**Kick-off: tracked teaching robot kit**

Schools and coding clubs that use our construction range want a tracked robot that pupils of ten and over build and then program. They run their sets for years and pay for repairs themselves. A worn or broken piece must therefore be replaceable on its own, with hand tools. It should look like a small figure, with a head and two fixed arms.

**Volume and price:** 5,000 a year, middle of the market.

**It must**
- stand on a shelf space 220 x 220 mm and 240 mm high, and weigh no more than 1.3 kg;
- drive at 0.5 m/s or more on a level floor, turn on the spot and climb a 15 degree ramp;
- pass over a cable or mat edge 8 mm high with only its tracks touching it;
- follow a dark tape line 20 mm wide, and notice obstacles ahead;
- drive for an hour on a charge;
- survive a 20 N push at the shoulders, and 20 N pressed down on the end of one arm, with the base held;
- keep its cells behind a tool-operated closure, and come to no harm from reversed cells or a stalled track;
- let pupils see the electronics and wiring.

**It must fit our range**
- M4 screws and holes on an 8 mm grid;
- sensor leads with 4P4C modular plugs, with four ports;
- outputs for four more motors;
- programming through USB type B;
- our 8.4 V charger, which takes a 5.5 x 2.1 mm barrel plug.

**Use:** indoors, on desks, wood and short carpet, with ordinary dust.

**Making:** we have presses, brakes, machining, moulding and board assembly in house. Regular suppliers do castings, extrusions, springs, rubber, laser cutting, gears, turned and headed parts, printing and plating.

## Design

## What the floor asks of each track

I size at the 1.3 kg limit, 12.8 N of weight.

- **Ramp:** 12.8 x sin 15° = 3.3 N.
- **Turning on the spot:** this is harder. With 131 mm of track on the floor and a friction of 0.8, the resisting moment is 0.8 x 12.8 x 0.131 / 4 = 0.335 N·m. The tracks run 162 mm apart, so each must push 2.1 N.

One wheel turn lays 200 mm of track, an effective radius of 31.8 mm. The ramp then needs 0.053 N·m per motor and the turn 0.066 N·m, before track drag. A bought 25 mm gearmotor gives 0.07 N·m rated, 0.28 N·m at stall and 188 rpm. That is 188 / 60 x 0.2 = 0.63 m/s.

## Choices that shape the robot

| Question | Alternative | Why it loses | Chosen |
|---|---|---|---|
| Track path | Flat loop round two wheels | At a 112 mm wheelbase it needs 22.7 links. With 23, an axle must move 2.7 mm, off the 8 mm grid | Triangle of 26 links; the upper wheel slides to tension it |
| Motor places | Both at the rear, end to end | With plugs in line they need 120.4 mm; 116 mm is there. Turned so that the plugs pass, 3 mm is left for the wires | One at the front right, one at the rear left |
| Track | One-piece belt | One tear scraps it | Links and pins, replaced singly |
| Drive | Smooth drum | Its grip depends on the tension that pupils set, and on dust | Fine cogs on a toothed drum |
| Base | One open channel | The track's overhang bends its folded ends | Two channels that form a box |

## A wheel made of two equal halves

Each wheel is two identical mouldings, back to back. Together they form a drum of 75 fine teeth between two gear rims. A link advances the drum by seven teeth but carries only four cogs, near its middle. It swings in about its pin, and cogs further out would strike the drum. Their 39° flanks let them in, and a saddle round them rests on the drum's tips. Two horns per link stand outside the rims and keep the track on.

Each rim is also a 56-tooth, module 1 gear, so the moulding serves pupils as a gear.

Idlers run on two brass bushes clamped end to end by the axle screw. The bushes measure 12.7 mm between their flanges and the wheel 12.4 mm, so tightening the screw cannot lock the wheel. A driven wheel is screwed to a hub on the motor's flatted shaft.

At stall a track pulls 0.28 / 0.0318 = 8.8 N, little for a 2 mm pin.

## Keeping the tracks upright

The track's middle lies 31 mm outside the end of the base. Half the weight there makes 6.4 x 31 = 198 N·mm. Base and belly channels have their webs 18.5 mm apart, so they take it as a push and pull of 11 N. The belly's forked tabs slide under the nuts of the side bolts, so it needs no end screws of its own.

The upper idler sits on a flat beam, clamped to nuts in a slotted beam. It slides up 6 mm.

## What a push asks of the spine

A 20 N push at the shoulders, 133 mm above the spine's foot, makes 2,660 N·mm. The foot's folded tab is 22 mm wide and 1.5 mm thick at the bend: 2,660 / 8.25 = 322 MPa, well past the roughly 190 MPa yield of 5052-H32. A 2 mm knee, 28 mm wide, therefore backs it. Alone, its bend would see 142 MPa, but across the screw holes in its lower leg only 19.6 mm is left: 2,660 / 13.1 = 203 MPa, past yield. The knee must become 2.5 mm thick, which gives 130 MPa, and the joint has to be tested. At the spine's slots, level with the knee's screws, the nominal stress is about 52 MPa.

An arm pressed at its end bends at its front bolt: 20 x 80 / 61.7 = 26 MPa. It also twists the shoulder channel with 20 x 88 = 1,760 N·mm. That gives 3 x 1,760 / (43 x 1.5²) = 55 MPa of shear in the full section. Slots like the spine's would leave 14.6 mm of metal: 3 x 1,760 / (14.6 x 1.5²) = 161 MPa, well past the shear yield of 190 / √3 = 110 MPa. The channel therefore has round holes, which leave 43 - 4 x 4.2 = 26.2 mm: 3 x 1,760 / (26.2 x 1.5²) = 90 MPa. The folds at its ends, 22 mm wide, see 3 x 1,760 / (22 x 1.5²) = 107 MPa. They are the shoulder's weakest place, with almost nothing in hand. It must be folded from 2 mm sheet, which brings them to about 63 MPa, and tested under the arm's load.

The torso leans forward 4°, so the ranger's axis meets the floor about 2.9 m ahead.

## Power, boards and leads

The 8.4 V charger settles two lithium cells in series. I take protected 18650s of 2,200 mAh. Coil springs accept cells 65 to 70 mm long, if their plus pole is raised by 1 mm or more. The box shuts with two screws, and its lead plugs into either the controller or the charger.

The main board carries a resettable fuse, a transistor against reversed cells, a 5 V converter and a bridge per motor. A 0.75 A resettable fuse cuts off a stalled motor. Four sensor ports, USB and five motor headers stand at its edges. The fifth header feeds both tracks; each of the others has a plug-in driver, a small board with a bridge and a chip that reads its commands.

One flat lead runs to the ultrasonic head and one to the line sensor under the belly. Each motor has a black and a white wire.

## How the pieces are made

| Pieces | Material | Process and what it asks |
|---|---|---|
| Channels, belly, spine, knees, motor brackets | Aluminium 5052-H32 | Blanked and folded, anodised; one hole pattern for the channels |
| Flat and side beams | Aluminium 5052-H32 | Blanked, tumbled to round edges, anodised |
| Slotted beams, neck | Aluminium 6063-T6 | One extrusion, sawn, drilled, tapped |
| Hubs; bushes | Aluminium 6061-T6; brass C360 | Turned |
| Wheel halves (12) | Acetal | Moulded, one tool |
| Track links (52) | TPU | Moulded; side cores form the pin bores |
| Track pins (52) | C10C steel | Cold headed, knurled, nickel-plated |
| Controller cover, tray; eye rings | Polycarbonate | Moulded clear, so the boards show |
| Controller housing, battery tray and case | ABS | Moulded with draft |
| Back plate | Polycarbonate | Milled from sheet, no tool |
| Cell contacts; cell springs | Phosphor bronze; spring steel | Stamped; coiled |
| Ten boards | FR4 | Assembled in house |

Motors, cells, connectors, sensors, radio, spacers and fasteners are bought.

## Building and mending it

The spine and its knee go on the base first. Each side is built on the bench with motor, drive wheel and lower idler, and bolted on with two screws. The tensioners slide down into place. Then come the belly and line sensor, and the tracks: two lengths each, closed with two pins. Shoulder, neck, arms and head follow, then the controller, back plate and battery box. The leads are plugged in last, and the motor leads tied up.

A broken link costs two pins and one link. A motor comes off with its bracket, once the track is open and wheel and hub are off.

## Check against the brief

- **Size:** met, about 193 mm long over the arms, 193 mm wide over the pin heads, 212 mm high, on a space of 220 x 220 x 240 mm.
- **Mass:** met on an estimate of 1.1 kg, against 1.3 kg.
- **Speed:** 0.63 m/s at 188 rpm; to be tested under load.
- **Ramp and turning:** the ramp is within rated torque before track drag. The turn's 0.066 of 0.07 N·m leaves too little for that drag to be sure. Both are to be tested. A turn on grippy carpet may trip the motor fuse; it then needs a larger one that still trips below the 2.2 A stall current.
- **Clearance:** met for the body, whose line eyes hang 11.8 mm up. The motor leads loop about as low and no clip holds them, so pupils tie them up, with cable ties that must still be added to the kit.
- **Line:** the eyes are 16 mm apart, inside a 20 mm tape. Reading from 11.8 mm is to be tested.
- **Obstacles:** ultrasonic ranger fitted; to be tested.
- **An hour's driving:** to be tested; on paper it is met. Motors at rated load take 1.2 A and the 5 V rail about 0.56 A: 2.2 / 1.76 = 1.25 h.
- **20 N loads:** not yet met at the spine's foot; to be tested once knee and shoulder are thicker. The arms and the spine's slots have ample margin, and the shoulder's holes 110 / 90 = 1.2; the spine's foot and the shoulder's end folds have too little until knee and shoulder are thicker.
- **Cells behind a tool:** met, two screws.
- **Reversed cells, stalled track:** protected in the circuit; to be tested. That is no help in the charger, so ribs at each plus contact let only a cell's raised pole touch: a reversed cell's flat end stops about 0.7 mm short.
- **Visible electronics:** met from the front, through the clear case. The wiring runs in the open, except inside the battery box.
- **Range interfaces:** missed across the channels' webs, where round holes stand 15 mm apart and the grid asks for 16. They must become 0.5 mm longer toward the folds. That leaves the shoulder 43 - 2 x 4.7 - 2 x 4.2 = 25.2 mm of metal: 3 x 1,760 / (25.2 x 1.5²) = 93 MPa, below 110 even before it is thickened. The rest is met. Each of the four spare motor outputs needs a plug-in driver, and the kit includes all four, which raises its price. Running motors from them is to be tested.
- **Single-piece repair with hand tools:** met for frame and wheels; pressing pins by hand is to be tested. Missed for eye rings, cell contacts and springs, threaded inserts and parts soldered to the boards, which need a soldering iron. Ask the buyer: may fitted boards, wired contacts and a tray with inserts count as single pieces?
- **Dust and young builders:** the cogs run open, so driving in dust is to be tested, as is building by pupils of ten.
- **Price and volume:** not costed; the kit with its four drivers must be costed at 5,000 a year before release.

Trade-offs I accept: there are no encoders, so straight running depends on matched motors. The power switch is the only stop. The motors' life stays open: drive wheels overhang the gearboxes' plain bearings by about 20 mm, which will wear them. A running test must show how long they last; if that is too short for years of school use, the gearmotor needs a ball bearing at its output. 
In a fall from a desk an acrylic back plate would break, and its splinters cut, so it is polycarbonate, milled to shape. The fall itself is not covered yet, and this I do not accept: a drop with the cells in has to be tested.

To do before release:

1. Lengthen the round holes in the channels' webs, thicken the foot's knee and the shoulder, and add the cable ties, all of which the model below still lacks, then run every test named above.
2. Settle the missed spares with the buyer. The model below has no remedy for them yet.

design.py (build123d, millimetres) builds the pieces and their assembly, and ends with product, the parts list, where each made piece names the folder of its shop programs. Its other words: bodies: what moves as one, the first standing still; joins: how the copies of a body hold; joints: a tree, each at 0 in the pose drawn; holds_by: the pair that keeps a setting, or hand, or load; stops: copies that meet at the end of a range; loops: pins that close a linkage; couples: gears, screws, belts and cables; rolls: how it runs on the floor; springs: their two ends; cables: drawn only; order: each copy with the way it comes from, and how far; show: about six seconds of the product at work; along: threaded on before the wire is fixed; limp: a chain's hinge; yearly: how many are made in a year; spec: the ratings, loads, sizes and flows of such a product; drives: what moves each axis. Part 1 of 3:

FILE: design.py
"""Tracked teaching robot from a bolt-together kit: two gearmotors, two link tracks, a cased controller and an ultrasonic head."""

from math import acos, atan2, cos, degrees, hypot, pi, radians, sin, tan

from build123d import *


UP = (Align.CENTER, Align.CENTER, Align.MIN)
DOWN = (Align.CENTER, Align.CENTER, Align.MAX)
SIDES = (-1, 1)
DRAFT, LEAST_DRAFT = 1, 0.6
SHUT_OFF, SHUT_OFF_LAND = 3, 0.3  # where a mould's halves meet in an opening: their lean, which a notch's edges share, and the flat beside the wall

# Kit system: M4 on an 8 mm grid
GRID, HOLE, M4, M4_CORE, M3 = 8, 4.2, 4, 3.3, 3
HEX_AF, HEAD_H, NUT_H, LOCK_NUT_H, KEY_AF = 7, 2.8, 3.2, 5, 2.5
SCREW_LENGTHS = (8, 10, 12, 14, 18, 20, 25, 30, 35)
SPACER_D, THIN_SPACER, PLATE_SPACER, AXLE_SPACER = 7, 2, 5, 10
EDGE, SHELL_PLAY, INSIDE_R = 0.3, 0.2, 0.6

# Flat and slotted beams
BEAM_T, BEAM_W, BEAM_EDGE_R, FLAT_HOLES, SIDE_HOLES = 4, 10, 0.4, 13, 19
SLOTTED_W, SLOTTED_T, SLOTTED_R, POST_L, NECK_L = 24, 8, 0.5, 32, 16
SLOT_W, SLOT_DEPTH, SLOT_LIP, NUT_WAY_W, NUT_WAY_H = 4.4, 6.6, 1.5, 7.3, 3.5  # way for ISO 4032 M4 nuts
PORT_THREAD = 10
SHAFT_HOLE = 5.2  # in a side beam: the motor's shaft clears it wherever bracket and motor sit in their play

# Sheet channels
SHEET, BEND_R = 1.5, 1.5
CHANNEL_L, SPINE_L, CHANNEL_W, CHANNEL_H = 100, 132, 28, 10
TAB_W, TAB_H, TAB_R, HOLE_DROP = 24.4, 9.5, 1, 6
CORNER_SLOT_Y, BIG_HOLE, BELLY_PLAIN = 7.5, 8, (-GRID, GRID)
BELLY_SPACER = 2 * (CHANNEL_H - SHEET)  # between the webs of base and belly
BELLY_L, FORK_AT = CHANNEL_L - 2 * SHEET, 2 * CHANNEL_H - HOLE_DROP  # the belly's forked tabs stand inside the base's and share their bolts
FORK_TAB_H = 2 * CHANNEL_H - BEND_R - SHEET
STOOP = 4  # the torso leans forward on the spine's foot
KNEE_T, KNEE_LEG, KNEE_BOLT = 2, 12.5, 2 * CORNER_SLOT_Y - HOLE_DROP  # angles that back the spine's two tabs
FOOT_KNEE_RISE, FOOT_KNEE_BOLT, TOP_KNEE_RISE = 32, 26, CHANNEL_H - SHEET

# Wheel: two like halves, each a gear rim and half of the toothed drum
RIM_MODULE, RIM_TEETH, RIM_IN_R, RIM_T = 1, 56, 23.5, 3
DRUM_MODULE, DRUM_TEETH, DRUM_HALF, DRUM_IN_R = 0.66, 75, 4, 22.4
DRUM_R = DRUM_MODULE * DRUM_TEETH / 2
COG_TIP, COG_ROOT, COG_TOP, COG_FLANK = 0.45, 0.5, 0.3, 39  # above and below the pitch line; width at the tip; degrees
FACE_Z, POCKET_DEPTH, WEB_Z = 6.2, 2, 2.6
WHEEL_BORE, SMALL_HOLE, SMALL_HOLE_AT, SPOKE_W = 8, 2.8, 4.7, 7.2
PETAL, PETAL_WEB = [(10.4, 0), (10.4, 4.4), (18.5, 7.6), (21.7, 3), (21.7, 0)], 0.9
KEY_W, KEY_R, KEY_DEPTH, NOTCH_AT, NOTCH_W, NOTCH_L, POCKET_R = 12, 22, 4, 20.6, 2, 10, 0.9
HUB_CORE_R, PEG_BOSS_D, PEG_BOSS_L = 8.6, 5.4, 2
PEG_D, PEG_H, PEG_AT, PEG_GRIP = 3, 2, 20.2, 0.1  # pegs clock the halves; bush flanges or hub screws keep them together
END_PLAY, RUNNING_PLAY = 0.15, 0.25  # an idler on its two bushes
BUSH_D, BUSH_L, BUSH_FLANGE_D, BUSH_FLANGE_T, BUSH_BORE = WHEEL_BORE - RUNNING_PLAY, FACE_Z + END_PLAY, 9.5, 0.5, 4.1

# Track
WHEELBASE = 14 * GRID
PITCH = WHEELBASE / 6
COGS_PER_LINK = 7
WRAP = 360 * COGS_PER_LINK / DRUM_TEETH  # turn from link to link on a wheel
SEAT = PITCH / 2 / tan(radians(WRAP / 2))  # from a wheel's axis to the pin line of a seated link
SLOPE = degrees(acos(-(6 + 2 * cos(radians(2 * WRAP)) + 2 * cos(radians(3 * WRAP))) / 10))  # closes the loop
HEADINGS = [0] * 7 + [WRAP, 2 * WRAP, 3 * WRAP] + [SLOPE] * 5 + [180 - WRAP, 180, 180 + WRAP] + [-SLOPE] * 5 + [-3 * WRAP, -2 * WRAP, -WRAP]
LINKS = len(HEADINGS)
TRACK_W, KNUCKLE_R, LINK_IN, KNUCKLE_GAP = 28, 2.5, 1.8, 0.3
FINGER_IN, FINGER_OUT = 4, 8.4
# A link swings onto the drum about its pin, so only cogs near its middle, with flat flanks, come in cleanly. The drum's tips bear on the saddle round them
RACK_W, RACK_L, SADDLE_R = 7.2, 11.6, DRUM_R + COG_TIP
RACK_COGS, RACK_COG_TOP = [(0.5, 0.8), (1.5, 0.6)], 0.25  # each pair: drum pitches from the middle, height
LINK_EDGE, LINK_SWING = 0.5, (-75, 45)  # a free link folds outward and inward this far
HORN_IN, HORN_OUT, HORN_BASE, HORN_APEX, HORN_R, HORN_TAPER = 9.2, 13.4, (-1.2, 7), (1.4, 11.9), 1.1, 6  # along the link, from its tight pin
ROOT_Z = 1  # saddle and horns start inside the plate
LINK_HOLE, LINK_HOLE_X = 3.6, 10.6
STUD_D, STUD_H, STUDS = 4.6, 1, [(0, -6.5), (-9.6, 4), (9.6, 4)]
PIN_D, PIN_L, PIN_HEAD_D, PIN_HEAD_H, PIN_HEAD_R = 2, 28, 4.4, 1.4, 1
PIN_TIGHT, PIN_FREE = 1.8, 2.25  # a pin is tight in one link and free in the next
PIN_KNURL = (0.8, 4.8)  # from and to, under the head: it bites into the tight link's outer knuckle

# Gearmotor, 25 mm, with the 25GA face: boss 7 x 2.5, two M3 at 17, shaft 4 with a flat
MOTOR_D, CAN_D, BOSS_D, BOSS_H, MOTOR_SCREWS, MOTOR_THREAD = 25, 24.4, 7, 2.5, 17, 4.8
GEARBOX_SEAMS, CAN_END, TAIL_T = (10.5, 17, 21), 50.5, 1.2
SHAFT_D, SHAFT_FLAT, SHAFT_L = 4, 3.5, 14
STAGE_MODULE, PINION_TEETH, STAGE_TEETH, STAGES = 0.35, 10, 24, 4
STAGE_SPAN = STAGE_MODULE * (PINION_TEETH + STAGE_TEETH) / 2
STAGE_RATIO = STAGE_TEETH / PINION_TEETH
STAGE_Z, STAGE_T, STAGE_PIN, STAGE_ANGLES = (-19.4, -17.7, -16, -10.3), 1.5, 1.5, (-60, 0, 60)
STAGE_REACH = (3.3, 5.6, 10.9)  # height of each stepped gear
MOTOR_RPM, MOTOR_RATED, MOTOR_STALL = 188, 0.07, 0.28

# Motor bracket and hub
BRACKET_T, BRACKET_W, BRACKET_TOP, BRACKET_LIP = 2, 27, 27, 8
LUG_Y, LUG_R, COLLAR_H, M3_HOLE = 2 * GRID, 5, 1.8, 3.4
BRACKET_SLOT_Y, BRACKET_SLOT_L, BRACKET_BOSS_HOLE = 15, 8, BOSS_D + 0.2
BOSS_ROOM_D, BOSS_ROOM_DEPTH, DRILL_POINT = BOSS_D + 0.6, BOSS_H - BRACKET_T + 0.5, 118  # the motor's boss stands through the bracket into a drilled recess of the side beam
HUB_D, HUB_T, HUB_BOSS_D, HUB_BOSS_L, HUB_PILOT_D, HUB_PILOT_L = 24, 5, 10, 5, 7.8, 2
DRIVE_TURN = 3 * 360 / DRUM_TEETH
SET_SCREW_L, SET_SCREW_AT, SET_SCREW_TURN = 4, 2, -30  # behind the hub's flange

# Controller case: z points forward from the tray's back
CASE_W, CASE_H, CASE_R, WALL = 108, 74, 6, 1.6
CASE_SCREWS = [(x * (CASE_W / 2 - CASE_R), y * (CASE_H / 2 - CASE_R)) for x in SIDES for y in SIDES]
TRAY_H, TRAY_FLOOR, LIP_H, LIP_T, BOARD_Z, PCB = 6, 2, 1.4, 1.1, 8, 1.6
BOARD_TOP = BOARD_Z + PCB
TAP_D, TAP_PILOT, TAP_CLEAR, TAP_SEAT, CASE_SCREW_L = 2.2, 1.8, 2.5, 3, 13
TAP_HEAD_HOLE, COVER_PILOT, COVER_BOSS_D, TRAY_BOSS_D = 4.8, 1.9, 5.1, 7.2
INSERT_D, INSERT_HOLE, INSERT_L, INSERT_HEAD_D, INSERT_HEAD_H = 5.7, 5.6, 6, 7.9, 0.8  # headed M4 insert; its knurl stands out to 6 and melts into the hole
INSERT_BOSS_D, INSERT_BOSS_H, BOLT_BOSS_D, BOLT_HOLE = 10, INSERT_L - INSERT_HEAD_H, 8, 4.8
RAIL_L, RAIL_H, RAIL_T = 36, 2, 2.2  # the ridge along the tray's top
DECK_Z, HOOD_Z, PANEL_Z, CROWN_Z, JACK_HOOD_Z = 19, 25.5, 27, 30, 23
CROWN_W, CROWN_R, CROWN_TOP, CROWN_BOTTOM, CROWN_BREAK = 109, 9, 18, -30.5, -24.5
HOOD_X, HOOD_BREAK, HOOD_EDGE_Z = (-39, 31.5), 26, 22.5
PANEL_W, PANEL_BOTTOM, PANEL_R, PANEL_SLOPE = 80, -14, 9, 40
GRIPS, GRIP_TOP, GRIP_PITCH, GRIP_W, GRIP_H, GRIP_X = 11, 15, 3.6, 1.6, 0.7, 44
VENTS, VENT_PITCH, VENT_W, VENT_SLANT, CHIN_Z = 9, 7.8, 2.2, 2, 22.5
DECK_R, HOOD_ROOT, JACK_HOOD_X, JACK_HOOD_R = 2.6, 10, 33.7, 4
PORT_WINDOW_W, PORT_WINDOW_Y, PORT_SILL_Z, BUTTON_HOLE, BUTTON_RIM = 12, 23, BOARD_TOP - 0.4, 4.4, (6.8, 0.2)
HEADER_ROOM, HEADER_NOTCH_Y, USB_NOTCH_W, KNOB_NOTCH, JACK_ROOM, NOTCH_REACH = 8.4, CROWN_BOTTOM - 0.3, 12.4, (8.8, 5.8), 4.7, 3.5  # notches, at their narrow end
FIN_Y, FIN_Z, END_FIN_T, FIN_POST_LEAN = 23.5, 18, 1.3, 5  # the fins beside the ports, inside the hood
BRICK_STUD_D, BRICK_STUD_BORE, BRICK_STUD_H, BRICK_STUD_Y = 4.8, 2.6, 1.8, 6  # toy-brick studs at 8 mm
HOUSING_W, HOUSING_Y, HOUSING_BACK, HOUSING_DEEP, HOUSING_WALL = 106, (-18, 36.5), 9, 19, 1.8
HOUSING_STEP, HOUSING_DRAFT = (13, 21), 2  # the slope from its deep part to its shallow part
EAR_TOP, EAR_X, EAR_FOOT_X, EAR_LIP = 42, 36, 29, 2.5
CASE_Z = 53.5  # the case's middle above the spine's foot
CASE_BOLTS = [(x * CORNER_SLOT_Y, SPINE_L / 2 - k * GRID - CASE_Z) for x in SIDES for k in (1, 3)]

# Main board and what stands on it
BOARD_RIM = 3.3
PLUG_GRIP = 0.02  # by which a plug or a pin spreads its socket
RJ_W, RJ_L, RJ_H, RJ_DEPTH, PLUG_W, PLUG_H, PLUG_Z = 11.2, 14, 12.5, 11, 7.6, 6.6, 8
PEG_HOLE, PEG_HOLE_X, PEG_HOLE_Y, PEG_SLIT = 3.2, 3.81, 3.3, 0.6  # a 4P4C jack's two snap pegs, from its middle
PORT_X, PORT_Y, PORT_PITCH = -15.5, 27.3, 13
PORTS = [(PORT_X + k * PORT_PITCH, PORT_Y) for k in range(4)]
USB_AT, USB_W, USB_L, USB_H = (-30.5, 26.75), 12, 16.5, 10.6  # USB type B
USB_PIN, USB_LEGS, USB_LEG_HOLE = (-1.25, -6.75), [(x * 6.02, -2.04) for x in SIDES], 2.3  # its first pin and its shell's legs, from its middle
BUTTON_W, BUTTON_BASE_H, BUTTON_D, BUTTON_H, BUTTON_TRAVEL = 6, 3.6, 3.5, 13, 0.3  # tactile switch 6 x 6 x 13
BUTTON_AT, SWITCH_AT, SWITCH_W, SWITCH_TRAVEL, KNOB = (-44.5, 23), (37.5, 30.8), 12.7, 4, 4
SWITCH_PINS, SWITCH_PIN_HOLE = [(k * 4.7, 0) for k in (-1, 0, 1)], 1.6  # a 12.7 slide switch's three pins, 1.2 wide
HEADER_W, HEADER_L, HEADER_H, POLE_PITCH = 16.1, 9.2, 7.2, 3.81
HEADERS = [(-37.1 + k * (HEADER_W + 0.1), -31.7) for k in range(5)]
JACK_AT, JACK_W, JACK_L, JACK_H, JACK_AXIS = (40.7, -28.5), 9, 14.4, 11, 6.5  # barrel socket 5.5 x 2.1, PJ-102AH
JACK_LUGS, JACK_LUG_HOLE = [(0, 6.5), (0, 0.5), (4.7, 3.5)], 1.6
ROW, FINE_ROW = (2.54, 8.5, 2.5), (2, 4.3, 1.5)  # pin rows: pitch, socket height, header height
LONG_SOCKETS = [(-23.5, 4.2, 90), (13, 4.2, 90)]
PORT_SOCKETS = [(-32.5, -19, 90), (-16.2, -19, 90), (0, -19, 90), (21, -14, 0), (24.5, 14.6, 0)]
DRIVER_PORTS, CONTROL_AT = 4, (2 * ROW[0], 2.7)  # the first four take plug-in motor drivers; a two-pin socket beside each brings signal and 5 V
DRIVER_W, DRIVER_H = 16, 14
MODULE_AT, MODULE_W, MODULE_H, MODULE_ROW_Y, MODULE_PINS = (-5.2, 4), 32, 28, 12, 13
ADDON_AT, ADDON_W, ADDON_H, ADDON_ROW_X, ADDON_PINS = [(41, 9), (41, -4.8)], 14, 13.4, -5, 5  # light board above, lamp board below
RADIO_AT, RADIO_W, RADIO_H, RADIO_ROW = (-37, 2.5), 20, 26, (8, 6)

# Head and line sensor
HEAD_W, HEAD_Y, HEAD_R, CHIN = 100, (4.5, 27.5), 4, (18, 11, -4.5)  # from the middle mounting hole
EYE_X, EYE_Y, EYE_D, EYE_L, EYE_RING_D, EYE_RING_H = 20, 15.5, 16, 12, 19, 2.6
EYE_SEAT, EYE_RING_BORE, EYE_PLAY, EYE_LEGS, EYE_LEG_D = 2, 14.6, 0.1, 10, 0.8  # a 16 x 10 transducer stands on its ring, above three lamps
MESH_D, MESH_Z, MESH_T, MESH_PITCH, MESH_HOLE = 13.2, 11, 0.2, 1, 0.7
HEAD_JACK_Y = EYE_Y - PEG_HOLE_Y
LINE_W, LINE_Y, LINE_EYE_Y, LINE_JACK_Y = 26, (-24, 38), -17.5, 31  # from the mounting holes
LINE_EYES = [(x * GRID, LINE_EYE_Y) for x in SIDES]
CLIP_HOLE, CLIP_HOLE_X, EYE_PEG_HOLE, EYE_PEG_AT = 2.5, 1.9, 1, (2.45, 4.65)  # a TCRT5000's two clips and its peg, from its middle, as it hangs under the board
CLIP_X, CLIP_T, CLIP_W = 2.45, 0.8, 1.4

# Back plate and battery box: z points rearward
PLATE_W, PLATE_Y, PLATE_T, PLATE_R = 96, (-47, 4), 3, 3  # from the arms' height
PLATE_BOLT_X, BOX_BOLT_X, BOX_BOLT_Y, PLATE_SMALL_HOLE = 5 * GRID, 3 * GRID, -3 * GRID, (35, -2 * GRID, 2.5)
BOX_W, BOX_H, BOX_D, BOX_BREAK, BOX_BACK_H, BOX_Y = 94, 45, 27.5, 16, 29, -18.5
BOX_FOOT, BOX_FLOOR, END_HOLE_AT, END_HOLE_D = 3, 2, (-4, 13.5), 4
BOX_R, RIB_X, RIB_T, RIB_L, STOP_X, LEAD_X = 3, 15, 1.4, 26, 30, -20
FOOT_D, HEAD_POCKET_D, PILOT_BOSS_D = 12, 8.6, 4.8
LID_SCREW_X, LID_SCREW_D, LID_SCREW_L, LID_HOLE, LID_PILOT, LID_BOSS_D, LID_BOSS_CORE = 41.5, 2.9, 9.5, 3.2, 2.3, 6.5, 3.6  # two screws shut the box from behind
LEAD_D, LEAD_Y, LEAD_Z, FORK_GAP, FORK_T, FORK_H = 3, -18.5, 3.8, 2.5, 2, 7.5  # the fork that grips the battery lead, and keys the case
CELL_D, CELL_L, CELL_Y, CELL_Z = 18.4, 68, 9.5, 14.3  # protected 18650 cells; the contacts take any from 65 to 70 long
COIL_D, COIL_WIRE, COIL_TURNS, COIL_FREE, COIL_L = 8, 0.7, 5, 16, 9.5  # at each minus pole: 4.4 N on a cell of 65, 10.7 N on one of 70
LEAF_T, LEAF_W, LEAF_R, LEAF_H, LEAF_WING_Z = 0.4, 10, 1.2, 17.5, 2.2  # contact plate
LEAF_FOOT_W, LEAF_FOOT_L, LEAF_SCREW, DIMPLE_D, DIMPLE_H = 6, 5.8, 3.6, 4.4, 0.9
LEAF_X = (DIMPLE_H + CELL_L + COIL_L) / 2  # the plates' faces
BACKING_Y, BACKING_TOP, KEEL_TOP = 4, 19, 8  # two ribs behind each plate, and one between the cells that keeps the coils from bowing the floor
POLE_STOP_Y, POLE_STOP_TOP, POLE_REACH = 7.2, 17, 0.8  # two ribs beside each plus contact, this far in front of its dimple: only a raised pole reaches past them

# Places
AXLE_Z = SEAT + KNUCKLE_R + STUD_H
BASE_Z = AXLE_Z + HOLE_DROP
POST_X = CHANNEL_L / 2 + SLOTTED_T  # outer face of the slotted beams
SIDE_X = POST_X + THIN_SPACER + BEAM_T  # outer face of the side beams
TRACK_X = SIDE_X + AXLE_SPACER + BUSH_FLANGE_T + BUSH_L
AXLE_HEAD_X = TRACK_X + BUSH_L + BUSH_FLANGE_T
MOTOR_X = SIDE_X - BEAM_T - BRACKET_T
PIN_PATH = [(-3.5 * PITCH, AXLE_Z - SEAT)]
for heading in HEADINGS[:-1]:
    PIN_PATH.append((PIN_PATH[-1][0] + PITCH * cos(radians(heading)), PIN_PATH[-1][1] + PITCH * sin(radians(heading))))
IDLER_Z = PIN_PATH[HEADINGS.index(180)][1] - SEAT
MAST_Z = IDLER_Z - GRID  # middle hole of the upper idlers' beams; they slide up 6 from here, and about 2 takes up a track's pin play
SHOULDER_Y, SHOULDER_Z = HOLE_DROP - CORNER_SLOT_Y, SPINE_L + SHEET
ARM_Z = SHOULDER_Z - HOLE_DROP
NECK_Y = SHOULDER_Y - CORNER_SLOT_Y


def gear_outline(module, teeth, pressure=20, backlash=0.1):
    """Involute spur gear with a tooth on +x."""
    pitch_r = module * teeth / 2
    base_r, tip_r, root_r = pitch_r * cos(radians(pressure)), pitch_r + module, pitch_r - 1.25 * module
    involute = lambda r: tan(acos(base_r / r)) - acos(base_r / r)
    half = lambda r: (pi / 2 - backlash / module) / teeth + involute(pitch_r) - involute(max(r, base_r))
    flank = (root_r, (root_r + tip_r) / 2, tip_r)
    spot = lambda k, side, r: (r * cos(2 * pi * k / teeth + side * half(r)), r * sin(2 * pi * k / teeth + side * half(r)))
    edges = []
    for k in range(teeth):
        edges += [Edge.make_three_point_arc(*(spot(k, -1, r) for r in flank)), Edge.make_line(spot(k, -1, tip_r), spot(k, 1, tip_r)),
                  Edge.make_three_point_arc(*(spot(k, 1, r) for r in flank[::-1])), Edge.make_line(spot(k, 1, root_r), spot(k + 1, -1, root_r))]
    return Face(Wire(edges))


def prism(plane, corners, start, end):
    """A polygon drawn on a plane, extruded from start to end along the plane's normal."""
    with BuildPart() as body:
        with BuildSketch(plane.offset(start)):
            Polygon(*corners, align=None)
        extrude(amount=end - start, dir=plane.z_dir)
    return body.part


def block(x0, x1, y0, y1, z0, z1, radius=0, taper=0):
    """A rectangle at z0, extruded to z1; taper narrows it on the way."""
    with BuildPart() as body:
        with BuildSketch(Plane.XY.offset(z0)):
            with Locations(((x0 + x1) / 2, (y0 + y1) / 2)):
                RectangleRounded(abs(x1 - x0), abs(y1 - y0), radius) if radius else Rectangle(abs(x1 - x0), abs(y1 - y0))
        extrude(amount=z1 - z0, taper=taper)
    return body.part


def post(x, y, d, z0, z1, draft=0):
    """A round post, d across at z0, that narrows toward z1 by its draft."""
    narrow = d - 2 * abs(z1 - z0) * tan(radians(draft))
    with BuildPart() as body:
        with Locations((x, y, min(z0, z1))):
            Cone(*(d / 2, narrow / 2)[:: 1 if z1 > z0 else -1], abs(z1 - z0), align=UP) if draft else Cylinder(d / 2, abs(z1 - z0), align=UP)
    return body.part


def boss(x, y, d, root, tip, draft, radius):
    """A post on a wall whose face is at z = root, with a fillet round its foot."""
    with BuildPart() as body:
        add(post(x, y, d, root, tip, draft))
        add(post(x, y, d + 2 * radius + EDGE, root, root + (EDGE if root > tip else -EDGE)))
        fillet(body.edges().filter_by(GeomType.CIRCLE).filter_by_position(Axis.Z, root - 0.01, root + 0.01).sort_by(SortBy.RADIUS)[0], radius)
    return body.part


def notch(x0, x1, y0, y1, top, rim):
    """An opening that widens from its top to a shell's rim. It is also the steel of the core that forms it."""
    flare = (top - rim) * tan(radians(SHUT_OFF))
    return block(x0 - flare, x1 + flare, y0 - flare, y1 + flare, rim, top, taper=SHUT_OFF)


# ---------------------------------------------------------------- frame


def beam_holes(holes, shaft_at=None):
    """Place and diameter of each hole along a flat beam."""
    return [(x, SHAFT_HOLE if x == shaft_at else HOLE) for x in ((k - (holes - 1) / 2) * GRID for k in range(holes))]


def flat_beam(holes, shaft_at=None):
    with BuildPart() as beam:
        with BuildSketch():
            SlotCenterToCenter((holes - 1) * GRID, BEAM_W)
            for x, d in beam_holes(holes, shaft_at):
                with Locations((x, 0)):
                    Circle(d / 2, mode=Mode.SUBTRACT)
        extrude(amount=BEAM_T)
        fillet(beam.edges().filter_by(Plane.XY), BEAM_EDGE_R)
    return beam.part


def make_flat_beam():
    return flat_beam(FLAT_HOLES)


def make_side_beam():
    """The motor's bracket lies on the face z = 0."""
    with BuildPart() as beam:
        add(flat_beam(SIDE_HOLES, WHEELBASE / 2))
        with Locations((WHEELBASE / 2, 0, BOSS_ROOM_DEPTH)):
            Cylinder(BOSS_ROOM_D / 2, BOSS_ROOM_DEPTH, align=DOWN, mode=Mode.SUBTRACT)
            Cone(BOSS_ROOM_D / 2, 0, BOSS_ROOM_D / 2 / tan(radians(DRILL_POINT / 2)), align=UP, mode=Mode.SUBTRACT)
    return beam.part


def slotted_section():
    """The extrusion: a nut way that opens to -y, and two screw ports."""
    face = -SLOTTED_T / 2
    with BuildSketch() as section:
        Rectangle(SLOTTED_W, SLOTTED_T)
        with Locations((0, face)):
            Rectangle(SLOT_W, SLOT_DEPTH, align=(Align.CENTER, Align.MIN), mode=Mode.SUBTRACT)
        fillet(section.vertices().filter_by(lambda v: abs(v.Y) == SLOTTED_T / 2), SLOTTED_R)
        with Locations((0, face + SLOT_LIP + NUT_WAY_H / 2)):
            Rectangle(NUT_WAY_W, NUT_WAY_H, mode=Mode.SUBTRACT)
        with GridLocations(2 * GRID, 0, 2, 1):
            Circle(M4_CORE / 2, mode=Mode.SUBTRACT)
    return section.sketch


def slotted_holes(length):
    return [(x * GRID, GRID / 2 + k * GRID) for x in SIDES for k in range(length // GRID)]


def slotted_beam(length):
    with BuildPart() as beam:
        extrude(slotted_section(), length)
        for x in SIDES:
            add(post(x * GRID, 0, M4, 0, PORT_THREAD), mode=Mode.SUBTRACT)
        with BuildSketch(Plane.XZ):
            with Locations(*slotted_holes(length)):
                Circle(HOLE / 2)
        extrude(amount=SLOTTED_T, both=True, mode=Mode.SUBTRACT)
    return beam.part


def make_slotted_beam():
    return slotted_beam(POST_L)


def make_neck():
    return slotted_beam(NECK_L)


def slot_places(length):
    count = int(length / (2 * GRID))
    return [(k - (count - 1) / 2) * 2 * GRID for k in range(count)]


def big_hole_places(length):
    return [x + GRID for x in slot_places(length)[:-1]]


def tab_plane(length, end, bend):
    """The outer face of an end tab: x runs down the tab from the web's corner, the normal points out."""
    a = radians(bend)
    return Plane((end * length / 2, 0, 0), (end * cos(a), 0, -sin(a)), (end * sin(a), 0, cos(a)))


def channel(length, foot_bend=90, plain=(), butt=False, forked=False):
    """A sheet tray with its web on z = 0. Slots run round both corners, but for the stations in plain, which have round holes.
    With butt, the flanges run on beside the tab at +x, and bear on what is bolted to it. Forked tabs are longer, and end in two open slots."""
    outer, tab_h = BEND_R + SHEET, FORK_TAB_H if forked else TAB_H
    with BuildPart() as tray:
        with BuildSketch(Plane.YZ) as profile:
            Rectangle(CHANNEL_W, CHANNEL_H, align=(Align.CENTER, Align.MAX))
            with Locations((0, -SHEET)):
                Rectangle(CHANNEL_W - 2 * SHEET, CHANNEL_H, align=(Align.CENTER, Align.MAX), mode=Mode.SUBTRACT)
            fillet(profile.vertices().group_by(Axis.Y)[-1], outer)
            fillet(profile.vertices().filter_by(lambda v: abs(v.Y + SHEET) < 1e-6), BEND_R)
        extrude(amount=length / 2 - outer, both=True)
        for end, bend in ((-1, foot_bend), (1, 90)):
            setback = outer * tan(radians(bend / 2))
            root = end * (length / 2 - setback)
            add(block(0, root, outer - CHANNEL_W / 2, CHANNEL_W / 2 - outer, -SHEET, 0))
            with BuildSketch(Plane.YZ.offset(root)):
                Rectangle(CHANNEL_W - 2 * outer, SHEET, align=(Align.CENTER, Align.MAX))
            revolve(axis=Axis((root, 0, -outer), (0, end, 0)), revolution_arc=bend)
            with BuildSketch(tab_plane(length, end, bend)):
                with Locations(((setback + tab_h) / 2, 0)):
                    RectangleRounded(tab_h - setback, TAB_W, TAB_R)
                with Locations((HOLE_DROP, -GRID), (HOLE_DROP, GRID)):
                    Circle(HOLE / 2, mode=Mode.SUBTRACT)
                if forked:
                    with Locations((tab_h, -GRID), (tab_h, GRID)):
                        SlotCenterToCenter(2 * (tab_h - FORK_AT), HOLE, mode=Mode.SUBTRACT)
            extrude(amount=-SHEET)
        for side in SIDES if butt else ():
            with BuildSketch(Plane.XZ.offset(side * (CHANNEL_W - SHEET) / 2)):
                with Locations((length / 2 - outer, -(outer + CHANNEL_H) / 2)):
                    RectangleRounded(2 * outer, CHANNEL_H - outer, TAB_R)
            extrude(amount=SHEET / 2, both=True)
        with BuildSketch():
            with Locations(*[(x, 0) for x in big_hole_places(length)]):
                Circle(BIG_HOLE / 2)
            for x in slot_places(length):
                for y in SIDES:
                    with Locations((x, y * CORNER_SLOT_Y)):
                        Circle(HOLE / 2) if x in plain else SlotCenterPoint((0, y * GRID), (0, 0), HOLE)
        extrude(amount=-HOLE_DROP, mode=Mode.SUBTRACT)
        with BuildSketch(Plane.XZ):
            with Locations(*[(x, -HOLE_DROP) for x in slot_places(length)]):
                Circle(HOLE / 2)
        extrude(amount=CHANNEL_W, both=True, mode=Mode.SUBTRACT)
    return tray.part


def make_channel():
    """Base and shoulder. All its holes are round, for with corner slots an arm's load would twist the shoulder past yield."""
    return channel(CHANNEL_L, plain=slot_places(CHANNEL_L))


def make_belly():
    """Its tabs slide up under the nuts of the side bolts. Base and belly then make a closed box, which takes the tracks' roll moment."""
    return channel(BELLY_L, plain=BELLY_PLAIN, forked=True)


def make_spine():
    return channel(SPINE_L, foot_bend=90 - STOOP, butt=True)


def knee(lean, rise, bolts=()):
    """A sheet angle with its corner on the x axis: a leg on z = 0 toward -y, and an upright that leans over it, with holes at the heights in bolts."""
    upright = Plane.XZ.rotated((lean, 0, 0))
    middle = [(-KNEE_LEG, KNEE_T / 2), (-KNEE_T / 2 * tan(radians(45 + lean / 2)), KNEE_T / 2), tuple(upright.from_local_coords((0, rise, KNEE_T / 2)))[1:]]
    with BuildPart() as angle:
        with BuildSketch(Plane.YZ):
            with BuildLine():
                FilletPolyline(*middle, radius=1.5 * KNEE_T)
            trace(line_width=KNEE_T)
        extrude(amount=CHANNEL_W / 2, both=True)
        fillet(angle.edges().filter_by(lambda e: abs(e.center().X) > GRID and abs(e.length - KNEE_T) < 1e-6 and abs(e.center()) ** 2 > (CHANNEL_W / 2) ** 2 + GRID**2), TAB_R)
        for plane, places in ((Plane.XY, [-KNEE_BOLT]), (upright, bolts)):
            for y in places:
                with BuildSketch(plane):
                    with Locations((-GRID, y), (GRID, y)):
                        Circle(HOLE / 2)
                extrude(amount=KNEE_T, mode=Mode.SUBTRACT)
    return angle.part


def make_foot_knee():
    """Bolted to the base and to the spine's web, it holds the torso against a push from either side."""
    return knee(STOOP, FOOT_KNEE_RISE, [FOOT_KNEE_BOLT])


def make_top_knee():
    """Held by the neck's screws, it bears on the spine's web when the arms are pressed down. It is pushed home against the web before the shoulder is tightened."""
    return knee(0, TOP_KNEE_RISE)


def bracket_outline(top):
    """The motor bracket's face up to top, about the motor's axis."""
    with BuildSketch() as outline:
        Circle(BRACKET_W / 2)
        Rectangle(BRACKET_W, top, align=(Align.CENTER, Align.MIN))
        SlotCenterToCenter(2 * LUG_Y, 2 * LUG_R)
        fillet(outline.vertices().filter_by(lambda v: abs(abs(v.Y) - LUG_R) < 1e-6 and abs(v.X) < LUG_Y - 1), 1.5)
    return outline.sketch


def make_motor_bracket():
    """Motor on the face z = 0; the lip stands on the other side, toward the wheel."""
    outer = 2 * BRACKET_T
    with BuildPart() as bracket:
        extrude(bracket_outline(BRACKET_TOP - outer), BRACKET_T)
        with BuildSketch(Plane.XZ.offset(outer - BRACKET_TOP)):
            Rectangle(BRACKET_W, BRACKET_T, align=(Align.CENTER, Align.MIN))
        revolve(axis=Axis((0, BRACKET_TOP - outer, outer), (1, 0, 0)), revolution_arc=90)
        add(block(-BRACKET_W / 2, BRACKET_W / 2, BRACKET_TOP - BRACKET_T, BRACKET_TOP, outer, BRACKET_LIP))
        for x in SIDES:
            add(post(x * LUG_Y, 0, M4 + BRACKET_T, 0, -COLLAR_H))
        with BuildSketch():
            Circle(BRACKET_BOSS_HOLE / 2)
            with GridLocations(0, MOTOR_SCREWS, 1, 2):
                Circle(M3_HOLE / 2)
            with GridLocations(2 * LUG_Y, 0, 2, 1):
                Circle(M4 / 2)
            with Locations((0, 2 * GRID)):
                Circle(HOLE / 2)
            with Locations((-GRID, BRACKET_SLOT_Y), (GRID, BRACKET_SLOT_Y)):
                SlotOverall(BRACKET_SLOT_L, HOLE, rotation=90)
        extrude(amount=BRACKET_T, both=True, mode=Mode.SUBTRACT)
    return bracket.part


def back_plate_holes():
    """x, y and diameter of each hole."""
    small_x, small_y, small_d = PLATE_SMALL_HOLE
    half = [(PLATE_BOLT_X, -k * GRID, HOLE) for k in range(6)] + [(BOX_BOLT_X, BOX_BOLT_Y, HOLE), (BOX_BOLT_X + GRID, BOX_BOLT_Y, HOLE), (small_x, small_y, small_d)]
    return [(side * x, y, d) for side in SIDES for x, y, d in half]


def make_back_plate():
    with BuildPart() as plate:
        with BuildSketch():
            with Locations((0, sum(PLATE_Y) / 2)):
                RectangleRounded(PLATE_W, PLATE_Y[1] - PLATE_Y[0], PLATE_R)
            for x, y, d in back_plate_holes():
                with Locations((x, y)):
                    Circle(d / 2, mode=Mode.SUBTRACT)
        extrude(amount=PLATE_T)
    return plate.part


# ---------------------------------------------------------------- running gear


def cog(top, height):
    """Corners of one fine tooth: across it, and above its root."""
    foot = top / 2 + height * tan(radians(COG_FLANK))
    return [(-foot, 0), (-top / 2, height), (top / 2, height), (foot, 0)]


def make_wheel_gear():
    """Half a wheel, its middle plane on z = 0. A drum tooth lies on +y, so two halves line up when one is turned over about y."""
    polar = [(DRUM_R - COG_ROOT + h, 2 * pi * k / DRUM_TEETH + s / DRUM_R) for k in range(DRUM_TEETH) for s, h in cog(COG_TOP, COG_ROOT + COG_TIP)]
    drum = [(-r * sin(a), r * cos(a)) for r, a in polar]
    with BuildPart() as wheel:
        add(prism(Plane.XY, drum, 0, DRUM_HALF))
        extrude(Pos(0, 0, DRUM_HALF) * gear_outline(RIM_MODULE, RIM_TEETH), RIM_T, dir=(0, 0, 1))
        with BuildSketch(Plane.XY.offset(FACE_Z)):  # sunken face inside the rim and its four keys
            Circle(RIM_IN_R)
            with PolarLocations(KEY_R + KEY_DEPTH / 2, 4):
                RectangleRounded(KEY_DEPTH, KEY_W, 1, mode=Mode.SUBTRACT)
        extrude(amount=RIM_T, mode=Mode.SUBTRACT)
        with BuildSketch(Plane.XY.offset(FACE_Z)) as pockets:
            with PolarLocations(0, 4, start_angle=45):
                Polygon(*PETAL, *[(x, -y) for x, y in PETAL[-2:0:-1]], align=None)
            with PolarLocations(NOTCH_AT, 4):
                Rectangle(NOTCH_W, NOTCH_L)
            fillet(pockets.vertices().filter_by(lambda v: hypot(v.X, v.Y) > 2 * GRID), POCKET_R)
            with GridLocations(2 * GRID, 2 * GRID, 2, 2):
                Circle(HOLE / 2 + PETAL_WEB, mode=Mode.SUBTRACT)
        extrude(amount=-POCKET_DEPTH, mode=Mode.SUBTRACT)
        with BuildSketch():  # hollow back with hub, screw bosses and peg bosses
            Circle(DRUM_IN_R)
            Circle(HUB_CORE_R, mode=Mode.SUBTRACT)
            with PolarLocations(GRID, 4):
                Circle(SPOKE_W / 2, mode=Mode.SUBTRACT)
            with GridLocations(2 * PEG_AT + PEG_BOSS_L, 0, 2, 1):
                SlotCenterToCenter(PEG_BOSS_L, PEG_BOSS_D, mode=Mode.SUBTRACT)
        extrude(amount=WEB_Z, mode=Mode.SUBTRACT)
        with BuildSketch():
            Circle(WHEEL_BORE / 2)
            with GridLocations(GRID, GRID, 3, 3):
                Circle(HOLE / 2)
            with PolarLocations(2 * GRID, 4):
                Circle(HOLE / 2)
            with GridLocations(2 * SMALL_HOLE_AT, 2 * SMALL_HOLE_AT, 2, 2):
                Circle(SMALL_HOLE / 2)
        extrude(amount=FACE_Z, mode=Mode.SUBTRACT)
        add(post(-PEG_AT, 0, PEG_D, 0, PEG_H + EDGE), mode=Mode.SUBTRACT)
        add(post(PEG_AT, 0, PEG_D + PEG_GRIP, 0, -PEG_H))
        chamfer(wheel.edges().group_by(Axis.Z)[0], EDGE)
    return wheel.part


def make_bush():
    """Flange on z = 0, body below. The axle screw clamps two of them end to end, and an idler runs on them."""
    with BuildPart() as bush:
        Cylinder(BUSH_D / 2, BUSH_L, align=DOWN)
        Hole(BUSH_BORE / 2)
        chamfer(bush.edges().group_by(Axis.Z)[0], EDGE)
        Cylinder(BUSH_FLANGE_D / 2, BUSH_FLANGE_T, align=UP)
        Hole(BUSH_BORE / 2)
    return bush.part


SET_SCREW_WAY = Plane((0, 0, -HUB_T - SET_SCREW_AT), (0, 0, 1), (cos(radians(SET_SCREW_TURN)), sin(radians(SET_SCREW_TURN)), 0))


def make_hub():
    """The wheel bears on z = 0. Bore for the 4 mm motor shaft, with a set screw on its flat."""
    with BuildPart() as hub:
        Cylinder(HUB_D / 2, HUB_T, align=DOWN)
        Cylinder(HUB_BOSS_D / 2, HUB_T + HUB_BOSS_L, align=DOWN)
        Cylinder(HUB_PILOT_D / 2, HUB_PILOT_L, align=UP)
        Hole(SHAFT_D / 2)
        chamfer([*hub.edges().filter_by(GeomType.CIRCLE).group_by(SortBy.RADIUS)[-1], *hub.edges().group_by(Axis.Z)[0], *hub.edges().group_by(Axis.Z)[-1]], EDGE)
        with GridLocations(0, 2 * GRID, 1, 2):
            Hole(M4 / 2)
        with BuildSketch(SET_SCREW_WAY):
            Circle(M3 / 2)
        extrude(amount=HUB_BOSS_D, mode=Mode.SUBTRACT)
    return hub.part


def rack_section():
    """Saddle and cogs of a link, with the drum's axis at (0, SEAT)."""
    with BuildSketch() as rack:
        with Locations((0, ROOT_Z)):
            Rectangle(RACK_L, RACK_L, align=(Align.CENTER, Align.MIN))
        with Locations((0, SEAT)):
            Circle(SADDLE_R, mode=Mode.SUBTRACT)
        for pitches, height in RACK_COGS:
            for side in SIDES:
                with Locations(Pos(0, SEAT) * Rot(0, 0, side * pitches * 360 / DRUM_TEETH) * Pos(0, -SADDLE_R - EDGE)):
                    Polygon(*cog(RACK_COG_TOP, height + EDGE)[::-1], align=None)
    return rack.sketch


def link_blank():
    """A link without its pin bores: pins along x at y = -PITCH / 2 and +PITCH / 2, the wheel's side up."""
    end, clear = PITCH / 2, KNUCKLE_R + KNUCKLE_GAP
    knuckles = [(-1, -FINGER_IN + KNUCKLE_GAP, FINGER_IN - KNUCKLE_GAP)]
    knuckles += [(-1, *sorted((x * (FINGER_OUT + KNUCKLE_GAP), x * TRACK_W / 2))) for x in SIDES]
    knuckles += [(1, *sorted((x * FINGER_IN, x * FINGER_OUT))) for x in SIDES]
    with BuildPart() as link:
        add(block(-TRACK_W / 2, TRACK_W / 2, clear - end, end - clear, -KNUCKLE_R, LINK_IN))
        for way, x0, x1 in knuckles:
            with BuildSketch(Plane.YZ.offset(x0)):
                with Locations((way * end, 0)):
                    Circle(KNUCKLE_R)
                with Locations((way * (end - clear), (LINK_IN - KNUCKLE_R) / 2)):
                    Rectangle(2 * clear, LINK_IN + KNUCKLE_R)
            extrude(amount=x1 - x0)
        for x in SIDES:  # the tread's side edges are broken
            edge = x * TRACK_W / 2
            add(prism(Plane.XZ, [(edge, -KNUCKLE_R), (edge - x * LINK_EDGE, -KNUCKLE_R), (edge, LINK_EDGE - KNUCKLE_R)], -PITCH, PITCH), mode=Mode.SUBTRACT)
        add(extrude(Plane.YZ * rack_section(), RACK_W, both=True, mode=Mode.PRIVATE) & block(-RACK_W / 2, RACK_W / 2, -end, end, ROOT_Z, HORN_APEX[1], taper=DRAFT))
        with BuildSketch(Plane.YZ, mode=Mode.PRIVATE) as horn:
            Polygon(*[(y - end, ROOT_Z) for y in HORN_BASE], (HORN_APEX[0] - end, HORN_APEX[1]), align=None)
            fillet(horn.vertices().sort_by(Axis.Y)[-1], HORN_R)
        for x in SIDES:
            add(extrude(horn.sketch, TRACK_W, both=True, mode=Mode.PRIVATE) & block(x * HORN_IN, x * HORN_OUT, -PITCH, PITCH, ROOT_Z, HORN_APEX[1], taper=HORN_TAPER))
        with BuildSketch(Plane.XZ, mode=Mode.PRIVATE) as dome:
            with BuildLine():
                Polyline((0, -STUD_H), (0, 0.5), (STUD_D / 2, 0.5), (STUD_D / 2, 0))
                TangentArc((0, -STUD_H), (STUD_D / 2, 0), tangent=(1, 0))
            make_face()
        stud = revolve(dome.sketch, Axis.Z, mode=Mode.PRIVATE)
        with Locations(*[(x, y, -KNUCKLE_R) for x, y in STUDS]):
            add(stud)
        with GridLocations(2 * LINK_HOLE_X, 0, 2, 1):
            Hole(LINK_HOLE / 2)
    return link.part


def link_bores(reach):
    """Both pin bores with their lead-in chamfers, from the link's middle to x = reach."""
    side = 1 if reach > 0 else -1
    with BuildPart() as bores:
        for y, d, mouth in ((-PITCH / 2, PIN_TIGHT, TRACK_W / 2), (PITCH / 2, PIN_FREE, FINGER_OUT)):
            half = [(0, 0), (abs(reach), 0), (abs(reach), d / 2 + EDGE), (mouth, d / 2 + EDGE), (mouth - EDGE, d / 2), (0, d / 2)]
            with BuildSketch():
                Polygon(*[(side * x, y + r) for x, r in half[::side]], align=None)
            revolve(axis=Axis((0, y, 0), (1, 0, 0)))
    return bores.part


def make_track_link():
    with BuildPart() as link:
        add(link_blank())
        for side in SIDES:
            add(link_bores(side * TRACK_W), mode=Mode.SUBTRACT)
    return link.part


def make_track_pin():
    with BuildPart() as pin:
        Cylinder(PIN_HEAD_D / 2, PIN_HEAD_H, align=UP)
        fillet(pin.edges().group_by(Axis.Z)[-1], PIN_HEAD_R)
        Cylinder(PIN_D / 2, PIN_L, align=DOWN)
        chamfer(pin.edges().group_by(Axis.Z)[0], EDGE)
    return pin.part


# ---------------------------------------------------------------- gearmotor (bought): face on z = 0, shaft toward +z

STAGE_AT = [(STAGE_SPAN * cos(radians(a)), STAGE_SPAN * sin(radians(a))) for a in STAGE_ANGLES]

def make_gearbox():
    """Front housing, middle housing and base, with the gear pins and the output's two plain bearings."""
    front, _, base = GEARBOX_SEAMS
    with BuildPart() as box:
        Cylinder(MOTOR_D / 2, base, align=DOWN)
        Cylinder(BOSS_D / 2, BOSS_H, align=UP)
        for seam in GEARBOX_SEAMS[:2]:
            with Locations((0, 0, -seam)):
                Torus(MOTOR_D / 2, 0.2, mode=Mode.SUBTRACT)
        add(post(0, 0, MOTOR_D - 3, -5, -front), mode=Mode.SUBTRACT)
        add(post(0, 0, MOTOR_D - 3, -front - 1.5, STAGE_Z[0] - 0.1), mode=Mode.SUBTRACT)
        add(post(*STAGE_AT[2], 4.8, -front, -front - 1.5), mode=Mode.SUBTRACT)
        for (x, y), top in zip(STAGE_AT, (-front - 1.5, -front - 1.5, -5)):
            add(post(x, y, STAGE_PIN, -base, top))
        add(post(0, 0, SHAFT_D + 0.05, -5, BOSS_H), mode=Mode.SUBTRACT)
        add(post(0, 0, 2.05, -front, -front - 1.5), mode=Mode.SUBTRACT)
        add(post(0, 0, 5, -base, STAGE_Z[0]), mode=Mode.SUBTRACT)
        for y in SIDES:
            add(post(0, y * MOTOR_SCREWS / 2, M3, 0, -MOTOR_THREAD), mode=Mode.SUBTRACT)
    return box.part


def stepped_gear(reach):
    """A wheel on z = 0 with its pinion above it, up to reach."""
    with BuildPart() as gear:
        extrude(gear_outline(STAGE_MODULE, STAGE_TEETH, 25, 0.05), STAGE_T, dir=(0, 0, 1))
        extrude(gear_outline(STAGE_MODULE, PINION_TEETH, 25, 0.05), reach, dir=(0, 0, 1))
        Hole(STAGE_PIN / 2 + 0.03)
    return gear.part


def make_first_gear():
    return stepped_gear(STAGE_REACH[0])


def make_second_gear():
    return stepped_gear(STAGE_REACH[1])


def make_third_gear():
    return stepped_gear(STAGE_REACH[2])


def make_output_shaft():
    with BuildPart() as shaft:
        extrude(Pos(0, 0, STAGE_Z[3]) * gear_outline(STAGE_MODULE, STAGE_TEETH, 25, 0.05), 3, dir=(0, 0, 1))
        add(post(0, 0, SHAFT_D - 0.02, STAGE_Z[3], SHAFT_L))
        add(post(0, 0, 6, STAGE_Z[3] + 3, -5.1))
        add(post(0, 0, 2, STAGE_Z[3], -GEARBOX_SEAMS[0] - 1.5))
        chamfer(shaft.edges().group_by(Axis.Z)[-1], EDGE)
        add(block(SHAFT_FLAT - SHAFT_D / 2, SHAFT_D, -SHAFT_D, SHAFT_D, 6, SHAFT_L), mode=Mode.SUBTRACT)
    return shaft.part


def make_motor_can():
    """Drawn can with two magnets, end cap, brushes and the armature's two bushes."""
    front = -GEARBOX_SEAMS[2]
    with BuildPart() as can:
        add(post(0, 0, CAN_D, front, -CAN_END))
        chamfer(can.edges().filter_by(GeomType.CIRCLE), 0.6)
        add(post(0, 0, CAN_D - 1.6, front - 2, 2 - CAN_END), mode=Mode.SUBTRACT)
        with BuildSketch(Plane.XY.offset(front - 4)):  # magnets
            Circle(CAN_D / 2 - 0.5)
            Circle(8, mode=Mode.SUBTRACT)
            Rectangle(6, CAN_D, mode=Mode.SUBTRACT)
        extrude(amount=-16)
        for x in SIDES:  # brushes
            add(block(x * 2.55, x * (CAN_D / 2 - 0.5), -1, 1, 3 - CAN_END, 5.5 - CAN_END))
        with BuildSketch(Plane.XZ.offset(0.4 - CAN_D / 2)):  # the dent that keys the magnets
            with Locations((0, front - 11)):
                SlotOverall(11, 4, rotation=90)
        extrude(amount=-1, mode=Mode.SUBTRACT)
        with Locations((0, 0, -CAN_END)), PolarLocations(CAN_D / 2, 4, start_angle=20):  # the tabs that are staked over the end cap
            Box(1, 4, 1.6, align=UP, mode=Mode.SUBTRACT)
        Hole(1.03)
    return can.part


def make_armature():
    """Three wound poles, commutator, shaft and pinion."""
    front = -GEARBOX_SEAMS[2]
    with BuildPart() as rotor:
        with BuildSketch(Plane.XY.offset(front - 5.5)):
            Circle(7.6)
            with PolarLocations(6.5, 3):
                Rectangle(4, 1.6, mode=Mode.SUBTRACT)
        extrude(amount=-13)
        add(post(0, 0, 12, front - 3.5, front - 20.5))
        add(post(0, 0, 5, front - 2.1, 2.1 - CAN_END))
        add(post(0, 0, 2, STAGE_Z[0], -CAN_END - TAIL_T - 0.8))
        extrude(Pos(0, 0, STAGE_Z[0]) * gear_outline(STAGE_MODULE, PINION_TEETH, 25, 0.05), STAGE_T, dir=(0, 0, 1))
    return rotor.part


def make_motor_tail():
    """Round board on the motor's terminals, with two suppression capacitors."""
    with BuildPart() as tail:
        add(post(0, 0, CAN_D - 1, -CAN_END, -CAN_END - TAIL_T))
        for x in SIDES:
            add(post(x * 9, 0, 3, -CAN_END - TAIL_T, -CAN_END - TAIL_T - 0.8, 30))
            add(block(x * 2, x * 5.2, -7.6, -6, -CAN_END - TAIL_T, -CAN_END - TAIL_T - 1))
        Hole(3.2)
    return tail.part


def make_motor_socket():
    """Two-pole socket, 2.5 mm pitch, open toward -z."""
    with BuildPart() as socket:
        Box(7.5, 5.8, 7, align=DOWN)
        add(block(-2.9, 2.9, -2.1, 2.1, -2, -7), mode=Mode.SUBTRACT)
    return socket.part


def make_motor_plug():
    with BuildPart() as plug:
        add(block(-2.9, 2.9, -2.1 - PLUG_GRIP, 2.1 + PLUG_GRIP, -2, -7))
        add(block(-3.6, 3.6, -2.4, 2.4, -7, -8.5))
    return plug.part


# ---------------------------------------------------------------- controller case


def deck(inset):
    """The low part of the cover. Here and in crown and hoods, inset = WALL gives the room inside, with its corners rounded."""
    x, y = CASE_W / 2 - inset, CASE_H / 2 - inset
    with BuildPart() as body:
        add(block(-x, x, -y, y, TRAY_H, DECK_Z - inset, CASE_R - inset, DRAFT))
        fillet(body.edges().group_by(Axis.Z)[-1], DECK_R - inset)
    return body.part


def crown_blank(inset):
    """The raised middle of the cover, with round sides and a sloping chin."""
    rim, top = TRAY_H, CROWN_Z - inset
    x, lean = CROWN_W / 2 - inset, (top - rim) * tan(radians(DRAFT))
    side = [(CROWN_BOTTOM + inset, rim), (CROWN_TOP - inset, rim), (CROWN_TOP - inset - lean, top), (CROWN_BREAK + inset / 2, top), (CROWN_BOTTOM + inset + lean, CHIN_Z - inset / 3)]
    with BuildPart() as body:
        with BuildSketch(Plane.XZ) as across:
            Polygon((-x, rim), (x, rim), (x - lean, top), (lean - x, top), align=None)
            fillet(across.vertices().group_by(Axis.Y)[-1], CROWN_R - inset)
        extrude(amount=CASE_H, both=True)
        add(prism(Plane.YZ, side, -CASE_W, CASE_W), mode=Mode.INTERSECT)
    return body.part


def crown(inset):
    """The crown with its sunken panel."""
    grow = inset / cos(radians(PANEL_SLOPE))
    with BuildPart() as body:
        add(crown_blank(inset))
        with BuildPart(mode=Mode.SUBTRACT) as panel:
            add(block(-PANEL_W / 2 - grow, PANEL_W / 2 + grow, PANEL_BOTTOM - grow, CASE_H, CROWN_Z, PANEL_Z - inset, PANEL_R + grow, PANEL_SLOPE))
            fillet(panel.edges().group_by(Axis.Z)[0], WALL / 2 + inset)
        if inset:
            off_rim = lambda: body.edges().filter_by(lambda e: e.center().Z > TRAY_H + EDGE)
            fillet(body.edges(Select.LAST).filter_by_position(Axis.Y, PANEL_BOTTOM - 2 * inset, CROWN_TOP - 2 * inset).group_by(Axis.Z)[-1], inset / 2)
            fillet(off_rim().filter_by(lambda e: e.center().Y > CROWN_TOP - 2 * inset), inset / 2)
            fillet(off_rim().filter_by(lambda e: e.center().Y < CROWN_BREAK + inset), inset / 2)
    return body.part


def port_hood(inset):
    y, lean = CASE_H / 2 - inset - 0.4, (HOOD_EDGE_Z - TRAY_H) * tan(radians(DRAFT))
    side = [(HOOD_ROOT, TRAY_H), (y, TRAY_H), (y - lean, HOOD_EDGE_Z - inset), (HOOD_BREAK - inset / 6, HOOD_Z - inset), (HOOD_ROOT, HOOD_Z - inset)]
    with BuildPart() as body:
        add(prism(Plane.YZ, side, -CASE_W, CASE_W))
        add(block(HOOD_X[0] + inset, HOOD_X[1] - inset, 0, CASE_H, TRAY_H, CROWN_Z, taper=DRAFT), mode=Mode.INTERSECT)
        if inset:
            fillet(body.edges().filter_by(lambda e: e.center().Z > TRAY_H + EDGE and e.center().Y > HOOD_ROOT + EDGE), inset / 2)
    return body.part


def jack_hood(inset):
    x, y = CASE_W / 2 - inset - 1, CASE_H / 2 - inset - 1
    with BuildPart() as body:
        add(block(JACK_HOOD_X + inset, x, -y, CROWN_BREAK + 4, TRAY_H, JACK_HOOD_Z - inset, JACK_HOOD_R - inset, DRAFT))
        if inset:
            fillet(body.edges().group_by(Axis.Z)[-1], inset / 2)
    return body.part


def cover_front_cuts():
    """Openings that reach in from the front: four ports, the jack hood's corner over the last motor header, the vents and the button."""
    cuts = [block(x - PORT_WINDOW_W / 2, x + PORT_WINDOW_W / 2, PORT_WINDOW_Y, CASE_H / 2 + 2, CROWN_Z, PORT_SILL_Z, taper=LEAST_DRAFT) for x, _ in PORTS]
    cuts.append(block(HEADERS[-1][0], HEADERS[-1][0] + HEADER_ROOM, -CASE_H / 2, HEADER_NOTCH_Y, CROWN_Z, DECK_Z, taper=LEAST_DRAFT))
    for k in range(VENTS):
        x = (k - (VENTS - 1) / 2) * VENT_PITCH - VENT_W / 2
        edge = [(x + VENT_SLANT, PANEL_BOTTOM - 2), (x - VENT_SLANT, CROWN_BREAK), (x + 1.5, CROWN_BREAK - 3.6)]
        cuts.append(prism(Plane.XY, edge + [(u + VENT_W, v) for u, v in edge[::-1]], CHIN_Z - 0.5, CROWN_Z))
    cuts.append(post(*BUTTON_AT, BUTTON_HOLE, DECK_Z - WALL, DECK_Z + 1))
    return cuts


def cover_notches():
    """Openings that run out at the rim: USB socket, switch knob, barrel socket and motor headers."""
    outer = CASE_H / 2 + SHUT_OFF_LAND
    inner = outer - NOTCH_REACH
    return [notch(USB_AT[0] - USB_NOTCH_W / 2, USB_AT[0] + USB_NOTCH_W / 2, inner, outer, BOARD_TOP + USB_H + SHELL_PLAY, TRAY_H),
            notch(SWITCH_AT[0] - KNOB_NOTCH[0] / 2, SWITCH_AT[0] + KNOB_NOTCH[0] / 2, inner, outer, BOARD_TOP + KNOB_NOTCH[1], TRAY_H),
            notch(JACK_HOOD_X, JACK_AT[0] + JACK_ROOM, -outer, HEADER_NOTCH_Y, BOARD_TOP + JACK_H + EDGE, TRAY_H),
            notch(HEADERS[0][0] - HEADER_ROOM, HEADERS[-1][0] + HEADER_ROOM, -outer, HEADER_NOTCH_Y, DECK_Z, TRAY_H)]


def port_fins():
    """The block in the hood of which the port windows leave five fins. Its back and its posts lean, for the mould's halves meet on them."""
    wall, half = CASE_H / 2 - WALL, PORT_WINDOW_W / 2 + END_FIN_T
    back, front = FIN_Y - (CROWN_Z - FIN_Z) * tan(radians(SHUT_OFF)), wall - (FIN_Z - BOARD_Z) * tan(radians(FIN_POST_LEAN))
    with BuildPart() as fins:
        with BuildSketch(Plane.YZ) as side:
            Polygon((FIN_Y, FIN_Z), (front, FIN_Z), (wall, BOARD_Z), (wall + WALL, BOARD_Z), (wall + WALL, CROWN_Z), (back, CROWN_Z), align=None)
            fillet(side.vertices().filter_by(lambda v: abs(v.X - front) < 1e-6), WALL / 2)
        extrude(amount=CASE_W, both=True)
        add(block(PORTS[0][0] - half, PORTS[-1][0] + half, 0, CASE_H, CROWN_Z, BOARD_Z, taper=LEAST_DRAFT), mode=Mode.INTERSECT)
    return fins.part


def cover_skin():
    """The cover as one solid, before it is hollowed."""
    parts = [deck(0), crown(0), port_hood(0)]
    with BuildPart() as skin:
        add(parts)
        seams = new_edges(*parts, combined=skin.part)
        fillet(seams.filter_by(lambda e: e.center().Z > TRAY_H + EDGE), WALL / 4)  # where crown and hood rise from the deck
        add(jack_hood(0))
        proud = crown_blank(-GRIP_H)
        for k in range(GRIPS):
            y = GRIP_TOP - k * GRIP_PITCH
            for x in SIDES:
                add(proud & block(x * GRIP_X, x * CASE_W, y - GRIP_W / 2 - 0.3, y + GRIP_W / 2 + 0.3, TRAY_H, CROWN_Z + 1, taper=0.7))
        with Locations((0, BRICK_STUD_Y, PANEL_Z)), GridLocations(GRID, GRID, 4, 2):
            Cylinder(BRICK_STUD_D / 2, BRICK_STUD_H, align=UP)
            Cylinder(BRICK_STUD_BORE / 2, BRICK_STUD_H, align=UP, mode=Mode.SUBTRACT)
        add(post(*BUTTON_AT, BUTTON_RIM[0], DECK_Z, DECK_Z + BUTTON_RIM[1]))
        add(cover_front_cuts(), mode=Mode.SUBTRACT)
    return skin.part


def cover_room():
    """The room under the cover, with the notches that open to its rim."""
    with BuildPart() as room:
        add([deck(WALL), crown(WALL), port_hood(WALL), jack_hood(WALL), *cover_notches()])
        add(port_fins(), mode=Mode.SUBTRACT)
        for x, y in CASE_SCREWS:
            add(post(x, y, COVER_BOSS_D, JACK_HOOD_Z, BOARD_TOP, DRAFT), mode=Mode.SUBTRACT)
            add(post(x, y, COVER_PILOT, BOARD_TOP, TAP_SEAT + CASE_SCREW_L + 0.8, LEAST_DRAFT))
        fillet(room.edges().filter_by(GeomType.CIRCLE).filter_by(lambda e: WALL < e.radius < COVER_BOSS_D / 2).filter_by_position(Axis.Z, DECK_Z - WALL - 0.01, DECK_Z), INSIDE_R)
    return room.part


def make_controller_cover():
    with BuildPart() as cover:
        add(cover_skin())
        add(cover_room(), mode=Mode.SUBTRACT)
    return cover.part
